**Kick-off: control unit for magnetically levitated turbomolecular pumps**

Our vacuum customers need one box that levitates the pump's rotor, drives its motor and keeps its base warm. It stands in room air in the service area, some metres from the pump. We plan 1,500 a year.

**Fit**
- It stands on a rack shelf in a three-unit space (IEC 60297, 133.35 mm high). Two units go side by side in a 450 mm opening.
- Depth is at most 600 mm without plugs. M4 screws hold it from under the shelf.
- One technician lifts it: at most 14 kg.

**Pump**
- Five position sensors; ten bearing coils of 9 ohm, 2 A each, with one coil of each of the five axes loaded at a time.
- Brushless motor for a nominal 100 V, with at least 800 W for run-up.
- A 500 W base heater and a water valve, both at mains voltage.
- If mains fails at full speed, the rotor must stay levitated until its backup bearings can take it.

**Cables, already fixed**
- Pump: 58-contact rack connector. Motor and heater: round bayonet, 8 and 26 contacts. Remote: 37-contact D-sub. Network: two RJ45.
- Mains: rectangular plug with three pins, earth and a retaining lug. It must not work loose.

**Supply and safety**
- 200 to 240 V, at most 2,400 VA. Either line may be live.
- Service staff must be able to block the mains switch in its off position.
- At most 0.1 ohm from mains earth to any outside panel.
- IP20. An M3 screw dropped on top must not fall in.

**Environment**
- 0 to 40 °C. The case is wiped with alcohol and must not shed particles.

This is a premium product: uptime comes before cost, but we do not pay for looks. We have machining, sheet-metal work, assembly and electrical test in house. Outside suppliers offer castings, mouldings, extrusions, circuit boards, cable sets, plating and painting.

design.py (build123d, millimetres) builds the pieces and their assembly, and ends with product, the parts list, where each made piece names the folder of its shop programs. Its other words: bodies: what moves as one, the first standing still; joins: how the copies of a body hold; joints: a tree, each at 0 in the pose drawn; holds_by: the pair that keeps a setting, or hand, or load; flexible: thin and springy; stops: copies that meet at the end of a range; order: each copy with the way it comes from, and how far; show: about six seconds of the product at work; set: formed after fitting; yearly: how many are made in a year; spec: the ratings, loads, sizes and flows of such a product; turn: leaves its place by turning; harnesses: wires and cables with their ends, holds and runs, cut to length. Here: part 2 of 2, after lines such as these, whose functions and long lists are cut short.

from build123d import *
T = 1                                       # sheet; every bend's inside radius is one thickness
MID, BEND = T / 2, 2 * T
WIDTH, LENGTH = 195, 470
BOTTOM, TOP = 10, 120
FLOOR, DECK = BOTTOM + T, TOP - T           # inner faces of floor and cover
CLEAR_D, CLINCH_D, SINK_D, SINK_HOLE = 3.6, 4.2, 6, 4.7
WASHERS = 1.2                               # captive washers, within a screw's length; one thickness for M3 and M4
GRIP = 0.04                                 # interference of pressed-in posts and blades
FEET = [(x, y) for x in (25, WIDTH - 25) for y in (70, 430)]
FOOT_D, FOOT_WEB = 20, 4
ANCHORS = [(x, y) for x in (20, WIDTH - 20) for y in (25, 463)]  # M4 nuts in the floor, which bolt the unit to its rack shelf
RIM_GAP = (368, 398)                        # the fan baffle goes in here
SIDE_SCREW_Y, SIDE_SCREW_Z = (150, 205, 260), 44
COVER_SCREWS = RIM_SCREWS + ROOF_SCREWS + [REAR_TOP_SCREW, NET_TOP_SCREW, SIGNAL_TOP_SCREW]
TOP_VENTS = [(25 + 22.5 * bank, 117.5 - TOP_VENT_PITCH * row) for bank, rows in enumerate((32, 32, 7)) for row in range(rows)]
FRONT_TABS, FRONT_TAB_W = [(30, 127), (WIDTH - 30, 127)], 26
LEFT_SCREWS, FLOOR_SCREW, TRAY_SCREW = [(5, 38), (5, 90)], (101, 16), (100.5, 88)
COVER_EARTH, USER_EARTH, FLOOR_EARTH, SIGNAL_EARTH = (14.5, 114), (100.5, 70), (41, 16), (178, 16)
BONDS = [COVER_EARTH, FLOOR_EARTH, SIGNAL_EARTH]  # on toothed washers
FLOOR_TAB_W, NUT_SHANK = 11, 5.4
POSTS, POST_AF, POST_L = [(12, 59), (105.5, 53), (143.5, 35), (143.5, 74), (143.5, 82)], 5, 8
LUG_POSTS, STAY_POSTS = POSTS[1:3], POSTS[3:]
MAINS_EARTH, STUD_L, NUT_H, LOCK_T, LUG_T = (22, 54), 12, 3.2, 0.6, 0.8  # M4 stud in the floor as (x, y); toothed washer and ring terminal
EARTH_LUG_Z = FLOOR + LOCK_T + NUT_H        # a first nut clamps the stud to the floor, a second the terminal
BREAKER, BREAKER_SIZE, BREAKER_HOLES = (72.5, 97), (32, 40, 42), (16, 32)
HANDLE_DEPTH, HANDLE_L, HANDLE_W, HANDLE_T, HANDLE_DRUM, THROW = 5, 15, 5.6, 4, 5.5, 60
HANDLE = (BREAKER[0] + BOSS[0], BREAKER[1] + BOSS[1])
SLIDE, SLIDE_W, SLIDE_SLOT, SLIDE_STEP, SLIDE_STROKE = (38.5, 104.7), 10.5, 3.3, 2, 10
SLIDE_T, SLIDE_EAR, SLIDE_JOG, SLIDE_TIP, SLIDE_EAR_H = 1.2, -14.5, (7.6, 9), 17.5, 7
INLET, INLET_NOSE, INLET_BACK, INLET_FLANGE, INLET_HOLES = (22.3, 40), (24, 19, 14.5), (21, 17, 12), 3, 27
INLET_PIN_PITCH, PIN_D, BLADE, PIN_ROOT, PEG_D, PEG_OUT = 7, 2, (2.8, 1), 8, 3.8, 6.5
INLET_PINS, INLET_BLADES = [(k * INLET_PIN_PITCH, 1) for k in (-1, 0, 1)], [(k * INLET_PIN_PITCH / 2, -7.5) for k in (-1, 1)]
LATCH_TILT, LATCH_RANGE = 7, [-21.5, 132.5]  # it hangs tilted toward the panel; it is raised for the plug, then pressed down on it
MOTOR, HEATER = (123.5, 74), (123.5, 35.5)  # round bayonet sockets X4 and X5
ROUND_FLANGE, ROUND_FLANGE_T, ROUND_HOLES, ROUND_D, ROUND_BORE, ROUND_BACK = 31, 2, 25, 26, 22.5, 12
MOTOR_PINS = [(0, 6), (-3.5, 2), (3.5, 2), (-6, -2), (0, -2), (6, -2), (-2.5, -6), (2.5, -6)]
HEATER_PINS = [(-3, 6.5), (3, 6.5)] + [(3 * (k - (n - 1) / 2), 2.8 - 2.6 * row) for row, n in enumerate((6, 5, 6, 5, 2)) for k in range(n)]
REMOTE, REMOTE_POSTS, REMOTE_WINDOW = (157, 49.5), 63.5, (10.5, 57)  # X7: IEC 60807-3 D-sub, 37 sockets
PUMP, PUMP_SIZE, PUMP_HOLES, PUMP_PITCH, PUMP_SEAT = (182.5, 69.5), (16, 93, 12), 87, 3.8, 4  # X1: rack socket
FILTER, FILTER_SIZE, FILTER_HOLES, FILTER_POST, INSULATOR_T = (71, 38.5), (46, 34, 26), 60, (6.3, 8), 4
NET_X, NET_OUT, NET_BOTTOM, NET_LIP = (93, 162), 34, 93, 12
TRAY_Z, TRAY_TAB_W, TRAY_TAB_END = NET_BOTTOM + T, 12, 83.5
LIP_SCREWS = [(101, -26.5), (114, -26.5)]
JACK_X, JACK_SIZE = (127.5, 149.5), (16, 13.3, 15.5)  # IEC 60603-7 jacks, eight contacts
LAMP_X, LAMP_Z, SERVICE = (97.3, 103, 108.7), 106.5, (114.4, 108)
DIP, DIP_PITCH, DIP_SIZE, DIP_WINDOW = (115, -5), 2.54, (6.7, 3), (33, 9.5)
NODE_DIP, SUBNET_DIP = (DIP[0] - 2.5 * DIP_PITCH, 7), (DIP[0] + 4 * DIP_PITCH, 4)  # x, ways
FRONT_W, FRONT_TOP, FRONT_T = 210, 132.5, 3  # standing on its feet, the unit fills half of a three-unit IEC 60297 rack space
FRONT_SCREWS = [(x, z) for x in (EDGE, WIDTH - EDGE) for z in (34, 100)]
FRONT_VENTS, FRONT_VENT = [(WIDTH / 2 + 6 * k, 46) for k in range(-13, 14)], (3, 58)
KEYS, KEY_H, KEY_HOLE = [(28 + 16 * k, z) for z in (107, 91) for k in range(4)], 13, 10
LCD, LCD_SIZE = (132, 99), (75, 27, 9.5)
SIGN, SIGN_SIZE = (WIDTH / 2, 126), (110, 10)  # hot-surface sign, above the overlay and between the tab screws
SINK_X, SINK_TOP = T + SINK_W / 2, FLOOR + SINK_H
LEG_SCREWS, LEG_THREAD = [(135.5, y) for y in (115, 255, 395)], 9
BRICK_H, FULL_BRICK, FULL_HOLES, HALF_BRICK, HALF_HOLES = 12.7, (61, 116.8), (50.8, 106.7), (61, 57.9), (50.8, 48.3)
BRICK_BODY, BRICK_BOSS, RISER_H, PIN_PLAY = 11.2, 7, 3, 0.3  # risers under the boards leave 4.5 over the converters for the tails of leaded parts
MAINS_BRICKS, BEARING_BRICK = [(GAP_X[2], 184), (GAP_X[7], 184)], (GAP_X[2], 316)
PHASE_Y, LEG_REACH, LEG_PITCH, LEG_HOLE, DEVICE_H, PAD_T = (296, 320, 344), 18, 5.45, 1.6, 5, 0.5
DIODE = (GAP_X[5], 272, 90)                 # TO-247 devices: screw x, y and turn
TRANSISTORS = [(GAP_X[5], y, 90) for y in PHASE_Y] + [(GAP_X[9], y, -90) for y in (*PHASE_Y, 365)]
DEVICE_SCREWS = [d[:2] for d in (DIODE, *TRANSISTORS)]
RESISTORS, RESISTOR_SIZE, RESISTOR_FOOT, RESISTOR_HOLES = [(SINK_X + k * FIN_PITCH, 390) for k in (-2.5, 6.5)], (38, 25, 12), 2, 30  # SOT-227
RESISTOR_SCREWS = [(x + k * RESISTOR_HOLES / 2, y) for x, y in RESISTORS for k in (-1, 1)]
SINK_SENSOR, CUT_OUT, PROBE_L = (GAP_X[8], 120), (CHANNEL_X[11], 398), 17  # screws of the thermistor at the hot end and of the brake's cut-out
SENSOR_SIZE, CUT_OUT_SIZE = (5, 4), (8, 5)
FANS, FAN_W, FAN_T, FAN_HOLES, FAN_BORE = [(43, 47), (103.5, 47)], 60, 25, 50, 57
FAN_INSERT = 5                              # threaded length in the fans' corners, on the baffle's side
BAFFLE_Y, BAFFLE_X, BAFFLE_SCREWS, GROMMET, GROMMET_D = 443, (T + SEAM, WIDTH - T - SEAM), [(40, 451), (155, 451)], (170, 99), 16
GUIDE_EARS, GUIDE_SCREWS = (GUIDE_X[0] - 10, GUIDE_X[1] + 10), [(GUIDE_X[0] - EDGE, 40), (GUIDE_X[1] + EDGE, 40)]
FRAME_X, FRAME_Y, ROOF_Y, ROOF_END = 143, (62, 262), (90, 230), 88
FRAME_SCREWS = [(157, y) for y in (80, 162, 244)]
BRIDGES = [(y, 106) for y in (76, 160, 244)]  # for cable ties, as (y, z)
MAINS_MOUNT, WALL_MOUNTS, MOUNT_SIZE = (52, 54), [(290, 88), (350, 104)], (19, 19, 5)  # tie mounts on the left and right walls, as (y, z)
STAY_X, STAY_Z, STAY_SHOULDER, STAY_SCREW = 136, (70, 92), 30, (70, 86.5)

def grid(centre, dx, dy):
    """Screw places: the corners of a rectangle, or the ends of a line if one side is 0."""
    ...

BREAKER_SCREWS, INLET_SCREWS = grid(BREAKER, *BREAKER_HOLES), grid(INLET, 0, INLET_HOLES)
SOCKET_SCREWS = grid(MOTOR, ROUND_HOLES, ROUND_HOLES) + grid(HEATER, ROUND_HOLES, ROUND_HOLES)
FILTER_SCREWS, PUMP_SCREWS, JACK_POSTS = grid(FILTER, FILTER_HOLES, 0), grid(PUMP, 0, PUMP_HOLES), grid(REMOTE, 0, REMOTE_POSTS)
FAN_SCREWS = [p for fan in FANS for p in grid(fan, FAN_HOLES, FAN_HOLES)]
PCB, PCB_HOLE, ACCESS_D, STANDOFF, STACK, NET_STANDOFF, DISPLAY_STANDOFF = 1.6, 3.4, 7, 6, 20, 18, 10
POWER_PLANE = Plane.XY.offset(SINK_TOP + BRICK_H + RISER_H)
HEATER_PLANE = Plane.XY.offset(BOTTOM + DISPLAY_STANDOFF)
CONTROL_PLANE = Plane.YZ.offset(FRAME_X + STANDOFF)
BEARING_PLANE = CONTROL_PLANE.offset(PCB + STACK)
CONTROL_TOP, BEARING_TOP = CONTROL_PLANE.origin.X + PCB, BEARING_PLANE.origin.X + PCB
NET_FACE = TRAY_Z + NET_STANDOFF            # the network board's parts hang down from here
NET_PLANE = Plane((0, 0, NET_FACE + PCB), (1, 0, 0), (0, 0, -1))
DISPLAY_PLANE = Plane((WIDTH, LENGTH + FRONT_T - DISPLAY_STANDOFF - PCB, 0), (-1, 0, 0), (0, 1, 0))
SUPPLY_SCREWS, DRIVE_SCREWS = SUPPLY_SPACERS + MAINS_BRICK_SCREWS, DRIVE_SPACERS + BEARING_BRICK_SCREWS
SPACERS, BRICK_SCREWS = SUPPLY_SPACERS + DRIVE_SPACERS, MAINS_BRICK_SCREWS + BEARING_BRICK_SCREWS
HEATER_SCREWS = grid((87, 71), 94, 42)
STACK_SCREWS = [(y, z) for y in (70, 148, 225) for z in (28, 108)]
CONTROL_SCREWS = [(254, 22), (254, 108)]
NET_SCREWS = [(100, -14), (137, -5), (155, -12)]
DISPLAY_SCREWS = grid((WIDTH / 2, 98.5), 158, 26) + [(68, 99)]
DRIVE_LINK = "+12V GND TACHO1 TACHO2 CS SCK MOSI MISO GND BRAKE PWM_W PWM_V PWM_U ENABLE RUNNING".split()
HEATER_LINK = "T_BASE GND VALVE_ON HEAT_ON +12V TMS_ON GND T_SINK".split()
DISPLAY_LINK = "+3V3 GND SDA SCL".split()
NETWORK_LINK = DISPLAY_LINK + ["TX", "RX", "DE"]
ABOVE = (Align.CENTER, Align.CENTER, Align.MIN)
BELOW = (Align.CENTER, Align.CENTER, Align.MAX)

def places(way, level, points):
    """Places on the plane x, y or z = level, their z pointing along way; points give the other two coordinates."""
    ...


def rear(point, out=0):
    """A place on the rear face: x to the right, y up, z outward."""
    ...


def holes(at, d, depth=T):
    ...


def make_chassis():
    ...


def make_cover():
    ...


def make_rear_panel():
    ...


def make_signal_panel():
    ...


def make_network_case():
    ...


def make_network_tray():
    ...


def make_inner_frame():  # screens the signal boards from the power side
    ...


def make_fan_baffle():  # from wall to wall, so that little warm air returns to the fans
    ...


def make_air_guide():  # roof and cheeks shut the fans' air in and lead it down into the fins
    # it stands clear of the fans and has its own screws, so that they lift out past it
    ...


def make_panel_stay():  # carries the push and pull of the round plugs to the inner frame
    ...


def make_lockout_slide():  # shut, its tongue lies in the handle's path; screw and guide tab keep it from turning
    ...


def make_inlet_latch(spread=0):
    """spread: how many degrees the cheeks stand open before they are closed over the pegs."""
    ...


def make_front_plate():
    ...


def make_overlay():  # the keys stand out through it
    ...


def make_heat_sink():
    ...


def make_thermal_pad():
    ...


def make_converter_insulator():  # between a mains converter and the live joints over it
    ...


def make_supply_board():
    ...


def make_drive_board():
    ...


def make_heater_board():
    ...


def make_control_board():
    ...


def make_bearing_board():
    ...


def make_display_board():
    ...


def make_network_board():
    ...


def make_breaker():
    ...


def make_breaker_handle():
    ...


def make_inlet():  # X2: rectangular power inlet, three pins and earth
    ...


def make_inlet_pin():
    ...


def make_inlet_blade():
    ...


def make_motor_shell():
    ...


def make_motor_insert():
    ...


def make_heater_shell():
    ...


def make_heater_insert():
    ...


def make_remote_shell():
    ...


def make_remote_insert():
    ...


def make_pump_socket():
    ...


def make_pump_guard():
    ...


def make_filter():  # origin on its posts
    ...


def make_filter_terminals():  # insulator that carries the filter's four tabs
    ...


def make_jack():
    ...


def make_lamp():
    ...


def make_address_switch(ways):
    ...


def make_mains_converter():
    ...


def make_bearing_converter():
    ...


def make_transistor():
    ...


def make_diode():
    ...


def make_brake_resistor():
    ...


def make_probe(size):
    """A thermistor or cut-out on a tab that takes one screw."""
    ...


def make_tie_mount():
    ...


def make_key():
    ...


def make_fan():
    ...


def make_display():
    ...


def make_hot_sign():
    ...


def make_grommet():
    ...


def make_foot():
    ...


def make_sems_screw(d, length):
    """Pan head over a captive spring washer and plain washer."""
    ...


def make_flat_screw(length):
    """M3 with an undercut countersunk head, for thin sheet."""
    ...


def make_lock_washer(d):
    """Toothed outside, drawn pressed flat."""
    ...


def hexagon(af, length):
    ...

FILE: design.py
def make_hex_post():
    with BuildPart() as p:
        hexagon(POST_AF + GRIP, POST_L)
        Hole(1.5)
    return p.part


def make_nut():  # ISO 4032 M4
    with BuildPart() as p:
        hexagon(7, NUT_H)
        Hole(2)
    return p.part


def make_stud():
    with BuildPart() as p:
        Cylinder(2, STUD_L, align=ABOVE)
    return p.part


def make_clinch_nut():
    with BuildPart() as p:
        Cylinder(3.95, 2, align=ABOVE)
        Cylinder(NUT_SHANK / 2, 0.9, align=BELOW)
        Hole(2)
    return p.part


def make_pillar(af, length, stud, tapped):
    with BuildPart() as p:
        hexagon(af, length)
        Cylinder(1.5, stud, align=BELOW)
        holes(Pos(Z=length), 3, tapped)
    return p.part


def make_sleeve(d, length, bore=3, depth=None):
    with BuildPart() as p:
        Cylinder(d / 2, length, align=ABOVE)
        holes(Pos(Z=length), bore, depth or length)
    return p.part


if __name__ == "__main__":
    m3 = {length: make_sems_screw(3, length) for length in (6, 8, 12, 25)}
    m4, flat5, flat8 = make_sems_screw(4, 8), make_flat_screw(5), make_flat_screw(8)
    lamp = make_lamp()

    def put(piece, at):
        return [place * piece for place in at]

    assembly = Compound(children=[
        Location() * make_chassis(),  # Chassis-1
        Location() * make_cover(),  # Cover-1
        Location() * make_rear_panel(),  # Rear panel-1
        Location() * make_signal_panel(),  # Signal panel-1
        Location() * make_network_case(),  # Network case-1
        Location() * make_network_tray(),  # Network tray-1
        Location() * make_inner_frame(),  # Inner frame-1
        Location() * make_fan_baffle(),  # Fan baffle-1
        Location() * make_air_guide(),  # Air guide-1
        Location() * make_panel_stay(),  # Panel stay-1
        Location() * make_front_plate(),  # Front plate-1
        Location() * make_overlay(),  # Overlay-1
        Location() * make_heat_sink(),  # Heat sink-1
        Pos(Z=SINK_TOP) * make_thermal_pad(),  # Thermal pad-1
        rear(SLIDE) * make_lockout_slide(),  # Lockout slide-1
        *put(make_converter_insulator(), places("+z", SINK_TOP + BRICK_BODY, MAINS_BRICKS)),  # Converter insulator
        rear(INLET, PEG_OUT) * Rot(X=LATCH_TILT) * make_inlet_latch(),  # Inlet latch-1
        POWER_PLANE.location * make_supply_board(),  # Supply board-1
        POWER_PLANE.location * make_drive_board(),  # Drive board-1
        HEATER_PLANE.location * make_heater_board(),  # Heater board-1
        CONTROL_PLANE.location * make_control_board(),  # Control board-1
        BEARING_PLANE.location * make_bearing_board(),  # Bearing board-1
        NET_PLANE.location * make_network_board(),  # Network board-1
        DISPLAY_PLANE.location * make_display_board(),  # Display board-1
        rear(BREAKER) * make_breaker(),  # Breaker-1
        rear(HANDLE, -HANDLE_DEPTH) * Rot(X=THROW / 2) * make_breaker_handle(),  # Breaker handle-1
        rear(INLET) * make_inlet(),  # Mains inlet-1
        *put(make_inlet_pin(), [rear(INLET, 1) * Pos(pin) for pin in INLET_PINS]),  # Inlet pin
        *put(make_inlet_blade(), [rear(INLET, 1) * Pos(blade) for blade in INLET_BLADES]),  # Inlet earth blade
        rear(MOTOR) * make_motor_shell(),  # Motor socket-1
        rear(MOTOR) * make_motor_insert(),  # Motor socket insert-1
        rear(HEATER) * make_heater_shell(),  # TMS socket-1
        rear(HEATER) * make_heater_insert(),  # TMS socket insert-1
        rear(REMOTE) * make_remote_shell(),  # Remote socket-1
        rear(REMOTE) * make_remote_insert(),  # Remote socket insert-1
        rear(PUMP) * make_pump_socket(),  # Pump socket-1
        rear(PUMP) * make_pump_guard(),  # Pump socket guard-1
        rear(FILTER, -FILTER_POST[1]) * make_filter(),  # Mains filter-1
        rear(FILTER, -FILTER_POST[1]) * make_filter_terminals(),  # Filter terminals-1
        *put(make_jack(), [rear((x, NET_FACE - JACK_SIZE[1] / 2), NET_OUT) for x in JACK_X]),  # Network jack
        rear((LAMP_X[0], LAMP_Z), NET_OUT) * lamp,  # Green lamp-1
        rear((LAMP_X[1], LAMP_Z), NET_OUT) * lamp,  # Red lamp-1
        rear((LAMP_X[2], LAMP_Z), NET_OUT) * lamp,  # Amber lamp-1
        Pos(NODE_DIP[0], DIP[1], NET_FACE + PCB) * make_address_switch(NODE_DIP[1]),  # Address switch-1
        Pos(SUBNET_DIP[0], DIP[1], NET_FACE + PCB) * make_address_switch(SUBNET_DIP[1]),  # Subnet switch-1
        *put(make_mains_converter(), places("+z", SINK_TOP, MAINS_BRICKS)),  # Mains converter
        Pos(*BEARING_BRICK, SINK_TOP) * make_bearing_converter(),  # DC converter-1
        *put(make_transistor(), [Location((x, y, SINK_TOP + PAD_T), turn) for x, y, turn in TRANSISTORS]),  # Transistor
        Location((*DIODE[:2], SINK_TOP + PAD_T), DIODE[2]) * make_diode(),  # Link diode-1
        *put(make_brake_resistor(), places("+z", SINK_TOP, RESISTORS)),  # Brake resistor
        Pos(*SINK_SENSOR, SINK_TOP) * make_probe(SENSOR_SIZE),  # Sink thermistor-1
        Pos(*CUT_OUT, SINK_TOP) * make_probe(CUT_OUT_SIZE),  # Brake cut-out-1
        *put(make_tie_mount(), places("+x", T, [MAINS_MOUNT]) + places("-x", WIDTH - T, WALL_MOUNTS)),  # Tie mount
        *put(make_key(), places("+y", DISPLAY_PLANE.origin.Y + PCB, KEYS)),  # Key
        *put(make_fan(), places("-y", BAFFLE_Y, FANS)),  # Fan
        *put(make_display(), places("+y", DISPLAY_PLANE.origin.Y + PCB, [LCD])),  # Display
        *put(make_hot_sign(), places("+y", LENGTH + FRONT_T, [SIGN])),  # Hot sign
        *put(make_grommet(), places("+y", BAFFLE_Y + MID, [GROMMET])),  # Grommet
        *put(make_foot(), places("+z", 0, FEET)),  # Foot
        *put(make_hex_post(), places("+y", 0, POSTS)),  # Panel post
        *put(make_clinch_nut(), places("+y", T, [USER_EARTH])),  # Earth nut
        *put(make_clinch_nut(), places("+z", FLOOR, ANCHORS)),  # Anchor nut
        *put(make_sleeve(FILTER_POST[0] + GRIP, FILTER_POST[1], depth=6.5), places("+y", 0, FILTER_SCREWS)),  # Filter post
        *put(make_sleeve(CLINCH_D, DISPLAY_STANDOFF), places("+z", BOTTOM, HEATER_SCREWS)),  # Floor standoff
        *put(make_sleeve(CLINCH_D, STANDOFF), places("+x", FRAME_X, STACK_SCREWS + CONTROL_SCREWS)),  # Frame standoff
        *put(make_sleeve(CLINCH_D, NET_STANDOFF), places("+z", TRAY_Z, NET_SCREWS)),  # Tray standoff
        *put(make_sleeve(CLINCH_D, DISPLAY_STANDOFF), places("-y", LENGTH + FRONT_T, DISPLAY_SCREWS)),  # Front standoff
        *put(make_pillar(5.5, BRICK_H, 6, 8), places("+z", SINK_TOP, SPACERS)),  # Spacer
        *put(make_sleeve(6, RISER_H, PCB_HOLE), places("+z", SINK_TOP + BRICK_H, SUPPLY_SCREWS + DRIVE_SCREWS)),  # Riser
        *put(make_pillar(5.5, STACK, 6, 8), places("+x", CONTROL_TOP, STACK_SCREWS)),  # Pillar
        *put(make_pillar(4.5, 5.5, 6, 4.5), places("-y", 0, JACK_POSTS)),  # Jack post
        *put(flat5, places("+z", TOP, COVER_SCREWS)),  # Cover screw
        *put(flat5, places("-y", 0, LEFT_SCREWS + [FLOOR_SCREW])),  # Panel screw
        rear(TRAY_SCREW, T) * flat5,  # Tray screw-1
        *put(flat5, places("-z", NET_BOTTOM, LIP_SCREWS)),  # Lip screw
        *put(flat8, places("-x", 0, [(y, SIDE_SCREW_Z) for y in SIDE_SCREW_Y])),  # Side screw
        *put(make_lock_washer(4), places("-y", 0, BONDS)),  # Earth washer
        *put(m4, places("-y", -LOCK_T, BONDS) + [rear(USER_EARTH)]),  # Earth screw
        *put(make_sems_screw(4, 10), places("-z", BOTTOM - FOOT_WEB, FEET)),  # Foot screw
        rear(SLIDE, SLIDE_T) * m3[6],  # Clamp screw-1
        *put(m3[6], places("-y", 0, BREAKER_SCREWS)),  # Breaker screw
        *put(m3[6], places("-y", -ROUND_FLANGE_T, SOCKET_SCREWS)),  # Flange screw
        *put(m3[8], places("-y", -INLET_FLANGE, INLET_SCREWS)),  # Inlet screw
        *put(m3[8], places("-y", -PUMP_SEAT, PUMP_SCREWS)),  # Pump socket screw
        *put(m3[6], places("+y", FILTER_POST[1] + T, FILTER_SCREWS)),  # Filter screw
        *put(make_lock_washer(3), places("+y", POST_L, LUG_POSTS)),  # Lug washer
        *put(m3[6], places("+y", POST_L + LOCK_T + LUG_T, LUG_POSTS)),  # Lug screw
        Pos(*MAINS_EARTH, BOTTOM) * make_stud(),  # Mains earth post-1
        *put(make_lock_washer(4), [Pos(*MAINS_EARTH, z) for z in (FLOOR, EARTH_LUG_Z + LUG_T)]),  # Mains earth washer
        *put(make_nut(), [Pos(*MAINS_EARTH, z + LOCK_T) for z in (FLOOR, EARTH_LUG_Z + LUG_T)]),  # Mains earth nut
        *put(make_pillar(5.5, STANDOFF, 4, 4.5), places("-x", FRAME_X, [STAY_SCREW])),  # Stay standoff
        *put(m3[6], places("+y", POST_L + T, STAY_POSTS) + places("-x", STAY_X, [STAY_SCREW])),  # Stay screw
        *put(m3[8], places("-z", BOTTOM, LEG_SCREWS)),  # Sink screw
        *put(m3[6], places("-z", BOTTOM, FRAME_SCREWS)),  # Frame screw
        *put(m3[6], places("-z", BOTTOM, BAFFLE_SCREWS)),  # Baffle screw
        *put(m3[6], places("+y", BAFFLE_Y + T, FAN_SCREWS)),  # Fan screw
        *put(m3[6], places("-y", BAFFLE_Y - T, GUIDE_SCREWS)),  # Guide screw
        *put(m3[8], places("+y", LENGTH + FRONT_T, FRONT_SCREWS)),  # Front screw
        *put(make_sems_screw(3, 5), places("-y", LENGTH - T, FRONT_TABS)),  # Tab screw
        *put(m3[25], places("+z", POWER_PLANE.origin.Z + PCB, BRICK_SCREWS)),  # Power board screw
        *put(m3[12], places("+z", POWER_PLANE.origin.Z + PCB, SPACERS)),  # Spacer screw
        *put(m3[8], places("+z", SINK_TOP + LUG_T, [SINK_SENSOR, CUT_OUT])),  # Probe screw
        *put(m3[12], places("+z", SINK_TOP + PAD_T + DEVICE_H, DEVICE_SCREWS)),  # Device screw
        *put(m3[8], places("+z", SINK_TOP + RESISTOR_FOOT, RESISTOR_SCREWS)),  # Resistor screw
        *put(m3[6], places("+z", HEATER_PLANE.origin.Z + PCB, HEATER_SCREWS)),  # Floor board screw
        *put(m3[6], places("+x", CONTROL_TOP, CONTROL_SCREWS)),  # Control board screw
        *put(m3[6], places("+x", BEARING_TOP, STACK_SCREWS)),  # Pillar screw
        *put(m3[6], places("+z", NET_FACE + PCB, NET_SCREWS)),  # Network board screw
        *put(m3[6], places("-y", DISPLAY_PLANE.origin.Y, DISPLAY_SCREWS)),  # Display board screw
    ])


# ---- Product

def made(name, material, finish):
    return {name: {"folder": name.lower().replace(" ", "_"), "material": material, "finish": finish}}


def thread(male, d, start, end, at=(0, 0)):
    return {"male": male, "d": d, "pitch": {3: 0.5, 4: 0.7}[d], "from": [*at, start], "to": [*at, end]}


def bought(name, material, finish, grams, *threads):
    return {"bought": name, "material": material, "finish": finish, "grams": grams, "threads": list(threads)}


def sems(d, length, *names):
    screw = bought(f"pan head screw M{d}x{length}, cross recess, captive spring and plain washers", "steel", "nickel", 1, thread(True, d, 0, WASHERS - length))
    return dict.fromkeys(names, screw)


def flat_head(length, *names):
    screw = bought(f"undercut countersunk screw M3x{length}, cross recess, thread lock patch", "steel", "nickel", 0.4, thread(True, 3, -1, -length))
    return dict.fromkeys(names, screw)


def pillar(length, stud, tapped, grams):
    return bought(f"hexagon spacer M3x{length}, male and female", "brass", "nickel", grams, thread(True, 3, 0, -stud), thread(False, 3, length, length - tapped))


def every(name, points):
    return [f"{name}-{k + 1}" for k in range(len(points))]


UP, DOWN, LEFT, RIGHT, REARWARD, FORWARD = [0, 0, 1], [0, 0, -1], [-1, 0, 0], [1, 0, 0], [0, -1, 0], [0, 1, 0]


def step(way, *copies, travel=40):
    return {"put": list(copies), "from": way, "travel": travel}


def group(name, first, *steps):
    return {"group": name, "steps": [{"put": [first]}, *steps]}


STAINLESS, HARD = "stainless steel 304", "stainless steel 420"
BREAKER_UNIT = "two-pole magnetic circuit breaker 250 V 15 A, toggle switch with over-centre spring"
INLET_UNIT = "rectangular mains inlet, 3 pins and earth, 250 V 16 A"
FILTER_UNIT = "mains EMI filter 250 V 16 A, canned, 6.3 tabs"
MOTOR_UNIT, HEATER_UNIT = "round bayonet socket, 8 contacts, 250 V 13 A", "round bayonet socket, 26 contacts, 250 V 5 A"
REMOTE_UNIT, PUMP_UNIT = "D-sub socket, 37 contacts, angled", "rack socket with guards, 58 contacts, 5 A, angled"
INLET_PARTS = ["Mains inlet-1", "Inlet pin-1", "Inlet pin-2", "Inlet pin-3", "Inlet earth blade-1", "Inlet earth blade-2"]
RISERS = every("Riser", SUPPLY_SCREWS + DRIVE_SCREWS)
SUPPLY_RISERS, DRIVE_RISERS = RISERS[:len(SUPPLY_SCREWS)], RISERS[len(SUPPLY_SCREWS):]
DIPS, MOUNTS = ["Address switch-1", "Subnet switch-1"], every("Tie mount", [MAINS_MOUNT, *WALL_MOUNTS])
DRIVE_PARTS = ["DC converter-1", "Link diode-1", *every("Transistor", TRANSISTORS)]
NET_PARTS = [*every("Network jack", JACK_X), "Green lamp-1", "Red lamp-1", "Amber lamp-1"]
PRESSED = {"Chassis-1": every("Floor standoff", HEATER_SCREWS) + ["Mains earth post-1"],
           "Inner frame-1": every("Frame standoff", STACK_SCREWS + CONTROL_SCREWS),
           "Network tray-1": every("Tray standoff", NET_SCREWS), "Front plate-1": every("Front standoff", DISPLAY_SCREWS),
           "Rear panel-1": every("Panel post", POSTS) + every("Filter post", FILTER_SCREWS)}
SOLDERED = {"Supply board-1": every("Mains converter", MAINS_BRICKS) + SUPPLY_RISERS, "Drive board-1": DRIVE_PARTS + DRIVE_RISERS,
            "Control board-1": ["Remote socket insert-1"], "Bearing board-1": ["Pump socket-1"], "Network board-1": NET_PARTS + DIPS,
            "Display board-1": ["Display-1", *every("Key", KEYS)]}


# ---- Wiring

def plug(pcb, ref, **more):
    return {"board": f"{pcb} board-1", "ref": ref, **more}


def terminals(copy, by, y, at, pitch, row=RIGHT):  # the tabs of breaker and filter are left undrawn
    return {"on": copy, "by": by, "at": [at[0], y, at[1]], "out": FORWARD, "row": row, "pitch": pitch}


def cups(copy, centre, pins, y=ROUND_BACK):
    """Solder cups on the back of a socket."""
    return {"on": copy, "by": "solder", "at": [centre[0], y, centre[1]], "out": FORWARD,
            "pins": {str(n): [centre[0] + x, y, centre[1] + z] for n, (x, z) in enumerate(pins, 1)}}


def lug(n):
    return {"on": f"Panel post-{n}", "by": "ring M3", "at": [POSTS[n - 1][0], POST_L + LOCK_T, POSTS[n - 1][1]], "out": UP, "row": FORWARD}


def leads(copy, at, out=UP):
    return {"on": copy, "by": "lead", "at": at, "out": out}


def resistor_leads(n):
    return leads(f"Brake resistor-{n}", [*RESISTORS[n - 1], SINK_TOP + RESISTOR_SIZE[2]])


def wall_tie(n, x, along):
    return {"tie": {"tie": MOUNTS[n], "at": [x, *[MAINS_MOUNT, *WALL_MOUNTS][n]], "along": along}}


def harness(name, a, way, b, nets, wires, amps, branches=None, more_wires=(), holds=None, sleeved=(), after="Front screw-1"):
    """Wires from pin to pin of the ends a and b; branches go on from b. The runs to the ends named in sleeved lie in insulating sleeves."""
    branches = branches or {}
    runs = [["a", *way, "b"], *[["b", *run[:-1], key] for key, run in branches.items()]]
    return {"name": name, "after": after, "holds": holds or {},
            "ends": {"a": a, "b": b, **{key: run[-1] for key, run in branches.items()}},
            "runs": [{"via": run, "cover": "sleeve"} if run[-1] in sleeved else run for run in runs],
            "wires": [[net, f"a.{k + 1}", f"b.{k + 1}", wires[k % len(wires)], amps] for k, net in enumerate(nets) if net != "-"] + list(more_wires)}


HOT_WIRE = "AWG22 white silicone"
MAINS, MAINS_AMPS, EARTH_WIRE, SIGNAL = ["AWG14 brown", "AWG14 blue"], 9.5, "AWG14 green-yellow", ["AWG26 red", *["AWG26 grey"] * 14]
BREAKER_BACK, FILTER_BACK, TIE_X = T + BREAKER_SIZE[2], FILTER_POST[1] + FILTER_SIZE[2] + INSULATOR_T, FRAME_X - 4
INLET_CONTACTS = INLET_PINS[::2] + INLET_BLADES  # L left, N right, PE on both blades; the middle pin is not used
TMS_CONTACTS = [HEATER_PINS[k] for k in (2, 10, 0, 7, 1, 24, 25)]  # mains at the top, earth in the middle, thermistor at the bottom
HARNESSES = [
    harness("Mains in", terminals("Breaker-1", "spade 6.3", BREAKER_BACK, (BREAKER[0], 108), 16), [120, [58, 80, 104], [22, 76, 72], "tie", 48],
            cups("Mains inlet-1", INLET, INLET_CONTACTS, INLET_BACK[2]), "LN", MAINS, MAINS_AMPS,
            {"earth": [40, {"on": "Mains earth post-1", "by": "ring M4", "at": [*MAINS_EARTH, EARTH_LUG_Z], "out": REARWARD, "row": UP}]},
            [["PE", blade, "earth.1", EARTH_WIRE] for blade in ("b.3", "b.4")], wall_tie(0, 10.5, REARWARD), ["b"]),
    harness("Breaker to filter", terminals("Breaker-1", "spade 6.3", BREAKER_BACK, (BREAKER[0], 86), 16), [65, [70, 74, 68]],
            terminals("Filter terminals-1", "spade 6.3", FILTER_BACK, (67, 50), 9), "LN", MAINS, MAINS_AMPS),
    harness("Filter to supply", terminals("Filter terminals-1", "spade 6.3", FILTER_BACK, (53, 46), 9, DOWN), [58],
            plug("Supply", "J1"), "LN", MAINS, MAINS_AMPS),
    harness("Heater mains", plug("Supply", "J2"), [110, [100, 105, 103], [76, 90, 80], [60, 86, 48]], plug("Heater", "J1"), "LN", ["AWG16 brown", "AWG16 blue"], 3),
    harness("Link", plug("Supply", "J3"), [70, [76, 235, 106]], plug("Drive", "J1"), ["PGND", "+96V"] * 2, ["AWG16 black", "AWG16 red"], 6.3),
    harness("Motor", plug("Drive", "J2"), [58, [122, 266, 104], "tie2", 85, "tie1", 85, "tie0", 80, [130, 50, 86]],
            cups("Motor socket insert-1", MOTOR, MOTOR_PINS[:7]), ["W", "OUT_U>U", "OUT_V>V"] * 2, ["AWG18 black", "AWG18 red", "AWG18 white"], 5,
            {"earth": [50, [114, 27, 72], [106, 16, 74], lug(2)]}, [["PE", "b.7", "earth.1", "AWG18 green-yellow"]],
            {f"tie{k}": {"tie": "Inner frame-1", "at": [TIE_X, y, z], "along": REARWARD} for k, (y, z) in enumerate(BRIDGES)}),
    harness("Heater and valve", plug("Heater", "J2"), [85, [90, 51, 50], [114, 44, 46]], cups("TMS socket insert-1", HEATER, TMS_CONTACTS),
            ["VALVE", "-", "N_OUT", "-", "HEATER"], ["AWG20 black", "AWG20 brown", "AWG20 blue"], 2.6,
            {"earth": [60, [132, 27, 40], [142, 20, 54], lug(3)], "sensor": [45, [122, 44, 38], plug("Heater", "J4")]},
            [["PE", "b.2", "earth.1", "AWG20 green-yellow"], ["T_BASE", "b.6", "sensor.1", "AWG26 grey"], ["GND", "b.7", "sensor.2", "AWG26 black"]],
            sleeved=["b", "sensor"]),
    harness("Brake", leads("Brake cut-out-1", [CUT_OUT[0], CUT_OUT[1] - 10, SINK_TOP + CUT_OUT_SIZE[1]]), [70, [92, 380, 96]], plug("Drive", "J3"),
            ["LINK", "FEED"], ["AWG20 red silicone"], 3.3,
            {"r1": [90, [84, 374, 102], [68, 386, 88], resistor_leads(1)], "r2": [75, [104, 377, 100], [114, 389, 84], resistor_leads(2)]},
            [[net, f"b.{k + 2}", f"{end}.{k}", HOT_WIRE, 1.7] for end in ("r1", "r2") for k, net in enumerate(("FEED", "DUMP"), 1)]),
    harness("Sink thermistor", leads("Sink thermistor-1", [SINK_SENSOR[0], SINK_SENSOR[1] - PROBE_L, SINK_TOP + SENSOR_SIZE[1] / 2], REARWARD), [30],
            plug("Heater", "J5"), ["T_SINK", "GND"], ["AWG26 white PTFE"], 0.01),
    *[harness(f"Fan {n}", leads(f"Fan-{n}", [x, BAFFLE_Y - FAN_T + 3, z + FAN_W / 2]), way, plug("Drive", f"J{n + 4}", keyed="label"),
              ["+12V", "GND", f"TACHO{n}"], ["AWG26 red", "AWG26 black", "AWG26 yellow"], 0.7)
      for n, (x, z), way in zip((1, 2), FANS, ([145, [30, 395, 94], [12, 345, 90]], [165, [80, 400, 96], [24, 340, 92]]))],
    harness("Bearing supply", plug("Drive", "J4"), [205, [52, 330, 104], [160, 325, 98], "tie", 85, [184, 250, 104]], plug("Bearing", "J3"),
            ["+28V", "RETURN>GND"], ["AWG16 orange", "AWG16 black"], 7, holds=wall_tie(1, WIDTH - 9.5, REARWARD)),
    harness("Drive signals", plug("Drive", "J7"), [130, [62, 312, 94]], plug("Control", "J3"), DRIVE_LINK, SIGNAL, 0.5),
    harness("Heater signals", plug("Control", "J4"), [65, [126, 58, 66], [133, 70, 48]], plug("Heater", "J3"), HEATER_LINK, SIGNAL, 0.25),
    harness("Network", plug("Control", "J5"), [35, [131, 38, 107]], plug("Network", "J3"), NETWORK_LINK, SIGNAL, 0.15),
    harness("Display", plug("Control", "J6"), [95, [169, 280, 108], "tie", 150, [165, 395, 70], [GROMMET[0], BAFFLE_Y, GROMMET[1]]], plug("Display", "J1"),
            DISPLAY_LINK, SIGNAL, 0.1, holds=wall_tie(2, WIDTH - 7.5, FORWARD), after="Tray screw-1"),  # its slack lets the front plate stand off for plugging
    {**harness("Bearing ribbon", plug("Bearing", "J2", exit=FORWARD), [50], plug("Control", "J2", exit=REARWARD), [], [], 0),
     "cables": [{"kind": "ribbon 40-way", "from": "a", "to": "b", "amps": 0.1}]}]

product = {
    "name": "Turbomolecular pump control unit",
    "yearly": 1500,
    "pieces": {
        **made("Chassis", STAINLESS, "stainless steel"),
        **made("Cover", STAINLESS, "stainless steel"),
        **made("Rear panel", STAINLESS, "stainless steel"),
        **made("Signal panel", STAINLESS, "stainless steel"),
        **made("Network case", STAINLESS, "stainless steel"),
        **made("Network tray", STAINLESS, "stainless steel"),
        **made("Lockout slide", STAINLESS, "stainless steel"),
        "Inlet latch": {"folder": "inlet_latch", "material": STAINLESS, "finish": "stainless steel", "flexible": True, "set": True},
        **made("Inner frame", "galvanised steel DX51D", "zinc steel"),
        **made("Fan baffle", "galvanised steel DX51D", "zinc steel"),
        **made("Air guide", "galvanised steel DX51D", "zinc steel"),
        **made("Panel stay", STAINLESS, "stainless steel"),
        **made("Front plate", "aluminium 5052-H32", "aluminium"),
        **made("Overlay", "polyester film", "dark grey plastic"),
        **made("Heat sink", "aluminium 6063-T6", "aluminium"),
        **made("Thermal pad", "silicone", "grey rubber"),
        **made("Converter insulator", "polyester film", "white plastic"),
        **made("Supply board", "FR4", "green"),
        **made("Drive board", "FR4", "green"),
        **made("Heater board", "FR4", "green"),
        **made("Control board", "FR4", "green"),
        **made("Bearing board", "FR4", "green"),
        **made("Network board", "FR4", "green"),
        **made("Display board", "FR4", "green"),
        "Breaker": bought(BREAKER_UNIT, "PBT-GF30 V0", "black plastic", 100, *[thread(False, 3, -T, -T - 7, p) for p in grid((0, 0), *BREAKER_HOLES)]),
        "Breaker handle": bought(BREAKER_UNIT, "PBT-GF30 V0", "black plastic", 2),
        "Mains inlet": bought(INLET_UNIT, "PA6-GF30 V0", "#8c8c86 plastic", 20),
        "Inlet pin": bought(INLET_UNIT, "brass", "nickel", 0.5),
        "Inlet earth blade": bought(INLET_UNIT, "brass", "nickel", 0.5),
        "Motor socket": bought(MOTOR_UNIT, "zinc", "nickel", 18),
        "Motor socket insert": bought(MOTOR_UNIT, "PBT-GF30 V0", "black plastic", 14),
        "TMS socket": bought(HEATER_UNIT, "zinc", "nickel", 24),
        "TMS socket insert": bought(HEATER_UNIT, "PBT-GF30 V0", "black plastic", 18),
        "Remote socket": bought(REMOTE_UNIT, "steel", "nickel", 8, *[thread(False, 3, -T, -T - 5, p) for p in grid((0, 0), 0, REMOTE_POSTS)]),
        "Remote socket insert": bought(REMOTE_UNIT, "PBT-GF30 V0", "black plastic", 14),
        "Pump socket": bought(PUMP_UNIT, "PBT-GF30 V0", "#464c2c plastic", 55),
        "Pump socket guard": bought(PUMP_UNIT, "steel", "nickel", 10),
        "Mains filter": bought(FILTER_UNIT, "steel", "nickel", 120),
        "Filter terminals": bought(FILTER_UNIT, "PBT-GF30 V0", "black plastic", 10),
        "Network jack": {**bought("RJ45 jack, angled", "PBT-GF30 V0", "grey plastic", 4), "inside": "black plastic"},
        "Green lamp": bought("LED 3 mm green 2 V 3 mA in angled holder", "PC", "#17502d plastic", 0.4),
        "Red lamp": bought("LED 3 mm red 2 V 3 mA in angled holder", "PC", "#6e1414 plastic", 0.4),
        "Amber lamp": bought("LED 3 mm amber 2 V 3 mA in angled holder", "PC", "#8a4612 plastic", 0.4),
        "Address switch": bought("DIP switch, 7 ways, surface mount", "PBT-GF30 V0", "black plastic", 1.2),
        "Subnet switch": bought("DIP switch, 4 ways, surface mount", "PBT-GF30 V0", "black plastic", 0.8),
        "Key": bought("tact switch 6 x 6 with round cap, 12 V 50 mA", "PBT-GF30 V0", "grey plastic", 0.7),
        "Mains converter": bought("AC-DC converter module with power factor stage, full brick, 230 V to 48 V 12.5 A", "aluminium", "black plastic", 250),
        "DC converter": bought("DC-DC converter module, half brick, 14-160 V to 28 V 10.7 A", "aluminium", "black plastic", 110),
        "Transistor": bought("MOSFET IRFP4668, TO-247, 200 V", "epoxy", "black plastic", 6),
        "Link diode": bought("rectifier diode, TO-247, 200 V 60 A", "epoxy", "black plastic", 6),
        "Brake resistor": bought("thick-film power resistor 68 ohm 200 W, SOT-227 base, with leads", "epoxy", "black plastic", 25),
        "Brake cut-out": bought("thermal cut-out 110 C, 125 V DC 5 A, on a screw tab, with leads", "PPS-GF40", "black plastic", 3),
        "Sink thermistor": bought("NTC thermistor 10k, insulated, on a screw tab, with leads", "brass", "nickel", 1.5),
        "Tie mount": bought("self-adhesive cable tie mount 19 x 19", "PA6 V0", "white plastic", 1),
        "Fan": bought("axial fan 60x60x25, 12 V 8 W, 23 l/s free, 300 Pa shut, with supply and tacho leads and M3 inserts in its inlet side's corners",
                      "PBT-GF30 V0", "black plastic", 90, *[thread(False, 3, 0, FAN_INSERT, p) for p in grid((0, 0), FAN_HOLES, FAN_HOLES)]),
        "Display": bought("LCD module 4 x 20 characters, 3.3 V, solder pins", "glass", "#7d8f6a plastic", 25),
        "Hot sign": bought("hot-surface sign 110x10 with cooling time, printed, self-adhesive", "polyester film", "#e0b000 plastic", 0.4),
        "Grommet": bought("rubber grommet for a 16 hole", "rubber", "black rubber", 1),
        "Foot": bought("screw-on rubber foot 20x10 with moulded-in steel washer", "rubber", "black rubber", 3),
        "Panel post": bought("self-clinching hexagon standoff M3x8, hardened for stainless sheet", HARD, "stainless steel", 1, thread(False, 3, POST_L, 0)),
        "Filter post": bought("self-clinching blind standoff M3x8, hardened for stainless sheet", HARD, "stainless steel", 1.5,
                              thread(False, 3, FILTER_POST[1], 1.5)),
        "Earth nut": {"bought": "CLINCH M4", "material": HARD},
        "Anchor nut": {"bought": "CLINCH M4", "material": HARD},
        "Mains earth post": {"bought": f"STUD M4x{STUD_L}", "material": HARD},
        "Mains earth nut": {"bought": "ISO4032 M4"},
        **dict.fromkeys(("Earth washer", "Mains earth washer"), bought("toothed lock washer JIS B 1251 for M4", "steel", "nickel", 0.15)),
        "Lug washer": bought("toothed lock washer JIS B 1251 for M3", "steel", "nickel", 0.1),
        "Stay standoff": pillar(STANDOFF, 4, 4.5, 1.5),
        "Floor standoff": {"bought": f"STANDOFF M3x{DISPLAY_STANDOFF}", "material": HARD},
        "Frame standoff": {"bought": f"STANDOFF M3x{STANDOFF}"},
        "Tray standoff": {"bought": f"STANDOFF M3x{NET_STANDOFF}", "material": HARD},
        "Front standoff": {"bought": f"STANDOFF M3x{DISPLAY_STANDOFF}"},
        "Spacer": pillar(BRICK_H, 6, 8, 3),
        "Riser": bought("solder-on spacer 6 x 3 for M3", "steel", "tin", 0.5),
        "Pillar": pillar(STACK, 6, 8, 4),
        "Jack post": bought("D-sub jack post M3", "brass", "nickel", 1, thread(True, 3, 0, -6), thread(False, 3, 5.5, 1)),
        **flat_head(5, "Cover screw", "Panel screw", "Tray screw", "Lip screw"),
        **flat_head(8, "Side screw"),
        **sems(4, 8, "Earth screw"),
        **sems(4, 10, "Foot screw"),
        **sems(3, 5, "Tab screw"),
        **sems(3, 6, "Clamp screw", "Breaker screw", "Flange screw", "Filter screw", "Lug screw", "Frame screw", "Baffle screw", "Stay screw",
               "Floor board screw", "Control board screw", "Pillar screw", "Network board screw", "Display board screw", "Fan screw", "Guide screw"),
        **sems(3, 8, "Inlet screw", "Pump socket screw", "Sink screw", "Front screw", "Resistor screw", "Probe screw"),
        **sems(3, 12, "Device screw", "Spacer screw"),
        **sems(3, 25, "Power board screw"),
    },

    # fan rotors, keys and address sliders move inside their bought units and have no joints
    "bodies": {"case": [], "handle": ["Breaker handle-1"], "slide": ["Lockout slide-1"], "latch": ["Inlet latch-1"]},
    # nuts, posts and standoffs are self-clinching: the sheet flows into a groove under their heads
    "joins": [["Overlay-1", "Front plate-1", "glue"], ["Hot sign-1", "Front plate-1", "glue"], ["Earth nut-1", "Rear panel-1", "press"],
              *[[nut, "Chassis-1", "press"] for nut in every("Anchor nut", ANCHORS)], *[[mount, "Chassis-1", "glue"] for mount in MOUNTS],
              *[[f"Converter insulator-{n}", f"Mains converter-{n}", "glue"] for n in (1, 2)],
              *[[contact, "Mains inlet-1", "press"] for contact in INLET_PARTS[1:]],  # they come fixed in the bought inlet
              *[[part, sheet, "press"] for sheet, parts in PRESSED.items() for part in parts],
              *[[part, pcb, "solder"] for pcb, parts in SOLDERED.items() for part in parts]],  # by pins that are mostly left undrawn
    "joints": [
        {"name": "breaker", "type": "hinge", "on": "case", "moves": "handle", "at": [HANDLE[0], HANDLE_DEPTH, HANDLE[1]], "axis": LEFT,
         "range": [0, THROW], "holds_by": ["Breaker-1", "Breaker handle-1"]},
        # the clamp screw is slackened half a turn before the slide moves
        {"name": "lockout", "type": "slide", "on": "case", "moves": "slide", "at": [SLIDE[0], -MID, SLIDE[1]], "axis": RIGHT,
         "range": [0, SLIDE_STROKE], "holds_by": ["Clamp screw-1", "Lockout slide-1"]},
        # the set cheeks press on the inlet with about 3 N each, and are drawn just touching
        {"name": "latch", "type": "hinge", "on": "case", "moves": "latch", "at": [INLET[0], -PEG_OUT, INLET[1]], "axis": LEFT,
         "range": LATCH_RANGE, "holds_by": ["Inlet latch-1", "Mains inlet-1"]}],
    "stops": [{"joint": "breaker", "at": at, "between": ["Breaker handle-1", "Breaker-1"]} for at in (0, THROW)]
             + [{"joint": "lockout", "at": at, "between": ["Lockout slide-1", stop]} for at, stop in ((0, "Rear panel-1"), (SLIDE_STROKE, "Clamp screw-1"))]
             + [{"joint": "latch", "at": at, "between": ["Inlet latch-1", stop]} for at, stop in zip(LATCH_RANGE, ("Mains inlet-1", "Inlet screw-2"))],
    # socket tails are soldered and sleeved on the loose rear panel, and ring terminals go on with their screws
    "harnesses": HARNESSES,
    "spec": {"size": [FRONT_W, None, FRONT_TOP], "grams": 12000, "volts": 230, "watts": 2100, "ip": 20, "ambient": 40, "range_c": [0, 40],
             "flows": [{"of": "air", "in": [FRONT_VENTS[4][0], LENGTH - T, FRONT_VENTS[4][1]], "out": [*TOP_VENTS[8], DECK - T]}],
             "mates": [["Remote socket-1", "D-sub 37"], ["Network jack-1", "RJ45"], ["Network jack-2", "RJ45"], ["Earth nut-1", "M4"], ["Anchor nut-1", "M4"],
                       ["Mains inlet-1", "power plug 3+PE"], ["Motor socket-1", "bayonet plug 8"], ["TMS socket-1", "bayonet plug 26"],
                       ["Pump socket-1", "rack plug 58"]]},
    "order": [
        {"put": ["Chassis-1"]},
        step(DOWN, *PRESSED["Chassis-1"]),
        step(UP, *every("Anchor nut", ANCHORS), travel=130),
        group("fans", "Fan baffle-1", step(REARWARD, *every("Fan", FANS), "Grommet-1"), step(REARWARD, "Air guide-1"),
              step(FORWARD, *every("Fan screw", FAN_SCREWS), travel=50),
              step(REARWARD, *every("Guide screw", GUIDE_SCREWS), travel=50)),
        {"put": ["@fans"], "path": [[0, 0, 1.5], [0, RIM_GAP[1] - BAFFLE_Y - 5, 0], [0, 0, 130]]},
        step(DOWN, *every("Baffle screw", BAFFLE_SCREWS), *every("Foot", FEET)),
        step(DOWN, *every("Foot screw", FEET)),
        *[group(f"converter {n}", f"Mains converter-{n}", step(UP, f"Converter insulator-{n}")) for n in (1, 2)],
        group("supply", "Supply board-1", step(DOWN, *SUPPLY_RISERS), step(DOWN, "@converter 1"), step(DOWN, "@converter 2")),
        group("drive", "Drive board-1", step(DOWN, *DRIVE_RISERS), step(DOWN, *DRIVE_PARTS)),  # soldered on a flat jig that stands for the sink
        # converters and brake resistors are seated on thermal grease
        group("power", "Heat sink-1",
              step(UP, "Thermal pad-1", *every("Brake resistor", RESISTORS), *every("Spacer", SPACERS), "Sink thermistor-1", "Brake cut-out-1"),
              step(UP, *every("Resistor screw", RESISTOR_SCREWS), "Probe screw-1", "Probe screw-2"),
              step(UP, "@supply"), step(UP, "@drive"),
              step(UP, *every("Power board screw", BRICK_SCREWS), *every("Spacer screw", SPACERS), *every("Device screw", DEVICE_SCREWS), travel=80)),
        {"put": ["@power"], "path": [[15, 0, 0], [0, 0, 130]]},
        step(LEFT, *every("Side screw", SIDE_SCREW_Y)),
        step(DOWN, *every("Sink screw", LEG_SCREWS)),
        {"put": MOUNTS[:1], "path": [[15, 0, 0], [0, 0, 100]]},
        {"put": MOUNTS[1:], "path": [[-15, 0, 0], [0, 0, 100]]},
        step(UP, "Heater board-1", travel=130),
        step(UP, *every("Floor board screw", HEATER_SCREWS), travel=130),
        group("control", "Control board-1", step(RIGHT, "Remote socket-1", "Remote socket insert-1")),
        group("amplifiers", "Bearing board-1", step(RIGHT, "Pump socket-1", "Pump socket guard-1")),
        group("bearing", "Signal panel-1", step(RIGHT, "@amplifiers"), step(REARWARD, *every("Pump socket screw", PUMP_SCREWS))),
        group("cards", "Inner frame-1",
              step(LEFT, *PRESSED["Inner frame-1"], "Stay standoff-1", travel=70),
              step(RIGHT, "@control"),
              step(RIGHT, *every("Pillar", STACK_SCREWS), *every("Control board screw", CONTROL_SCREWS)),
              {"put": ["@bearing"], "path": [[0, -7, 0], [60, 0, 0]]},
              step(RIGHT, *every("Pillar screw", STACK_SCREWS)),
              step(REARWARD, *every("Jack post", JACK_POSTS))),
        step(REARWARD, "@cards", travel=320),
        step(DOWN, *every("Frame screw", FRAME_SCREWS)),
        group("rear", "Rear panel-1",
              step(REARWARD, *PRESSED["Rear panel-1"]),
              step(FORWARD, "Earth nut-1"),
              {"put": ["Breaker-1", "Breaker handle-1"], "path": [[0, 4, 4], [0, 30, 0]],
               "turn": {"at": [BREAKER[0], T, BREAKER[1] - BREAKER_SIZE[1] / 2], "axis": LEFT, "angle": 12}},
              step(FORWARD, "Mains filter-1", "Filter terminals-1"),
              step(REARWARD, *INLET_PARTS),
              step(REARWARD, "Motor socket-1", "Motor socket insert-1"),
              step(REARWARD, "TMS socket-1", "TMS socket insert-1"),
              step(REARWARD, "Lockout slide-1"),
              step(REARWARD, "Clamp screw-1", *every("Breaker screw", BREAKER_SCREWS), *every("Inlet screw", INLET_SCREWS),
                   *every("Flange screw", SOCKET_SCREWS)),
              step(FORWARD, "Panel stay-1", *every("Lug washer", LUG_POSTS)),
              step(FORWARD, *every("Filter screw", FILTER_SCREWS), *every("Lug screw", LUG_POSTS), *every("Stay screw", STAY_POSTS), travel=80),
              step(REARWARD, "Inlet latch-1")),
        step(REARWARD, "@rear", travel=100),
        step(REARWARD, "Panel screw-1", "Panel screw-2", "Panel screw-3", "Earth washer-2", "Earth washer-3"),
        step(REARWARD, "Earth screw-2", "Earth screw-3", "Earth screw-4"),
        {"put": ["Stay screw-3"], "path": [[-15, 0, 0], [0, 0, 50]]},
        *[step(UP, f"Mains earth {part}-{n}", travel=120) for n in (1, 2) for part in ("washer", "nut")],
        group("network card", "Network board-1", step(DOWN, *NET_PARTS), step(UP, *DIPS)),
        group("network", "Network tray-1",
              step(DOWN, *PRESSED["Network tray-1"]),
              step(UP, "@network card"),
              step(UP, *every("Network board screw", NET_SCREWS)),
              step(REARWARD, "Network case-1", travel=60),
              step(DOWN, *every("Lip screw", LIP_SCREWS))),
        step(REARWARD, "@network"),
        step(REARWARD, "Tray screw-1"),
        group("display", "Display board-1", step(FORWARD, *SOLDERED["Display board-1"])),
        group("front", "Front plate-1",
              step(FORWARD, *PRESSED["Front plate-1"]),
              step(FORWARD, "Overlay-1", "Hot sign-1"),
              step(REARWARD, "@display"),
              step(REARWARD, *every("Display board screw", DISPLAY_SCREWS))),
        step(FORWARD, "@front"),
        step(FORWARD, *every("Front screw", FRONT_SCREWS)),
        step(UP, "Cover-1"),
        step(UP, *every("Cover screw", COVER_SCREWS)),
        step(REARWARD, "Earth washer-1"),
        step(REARWARD, "Earth screw-1", *every("Tab screw", FRONT_TABS))],
    "show": [{"move": {"lockout": SLIDE_STROKE}, "seconds": 1}, {"move": {"latch": LATCH_RANGE[1]}, "seconds": 1.2},
             {"move": {"latch": 90 + LATCH_TILT}, "seconds": 0.8}, {"move": {"lockout": 0}, "seconds": 1},
             {"move": {"breaker": THROW}, "seconds": 0.8}, {"light": True, "seconds": 1.2}],
}
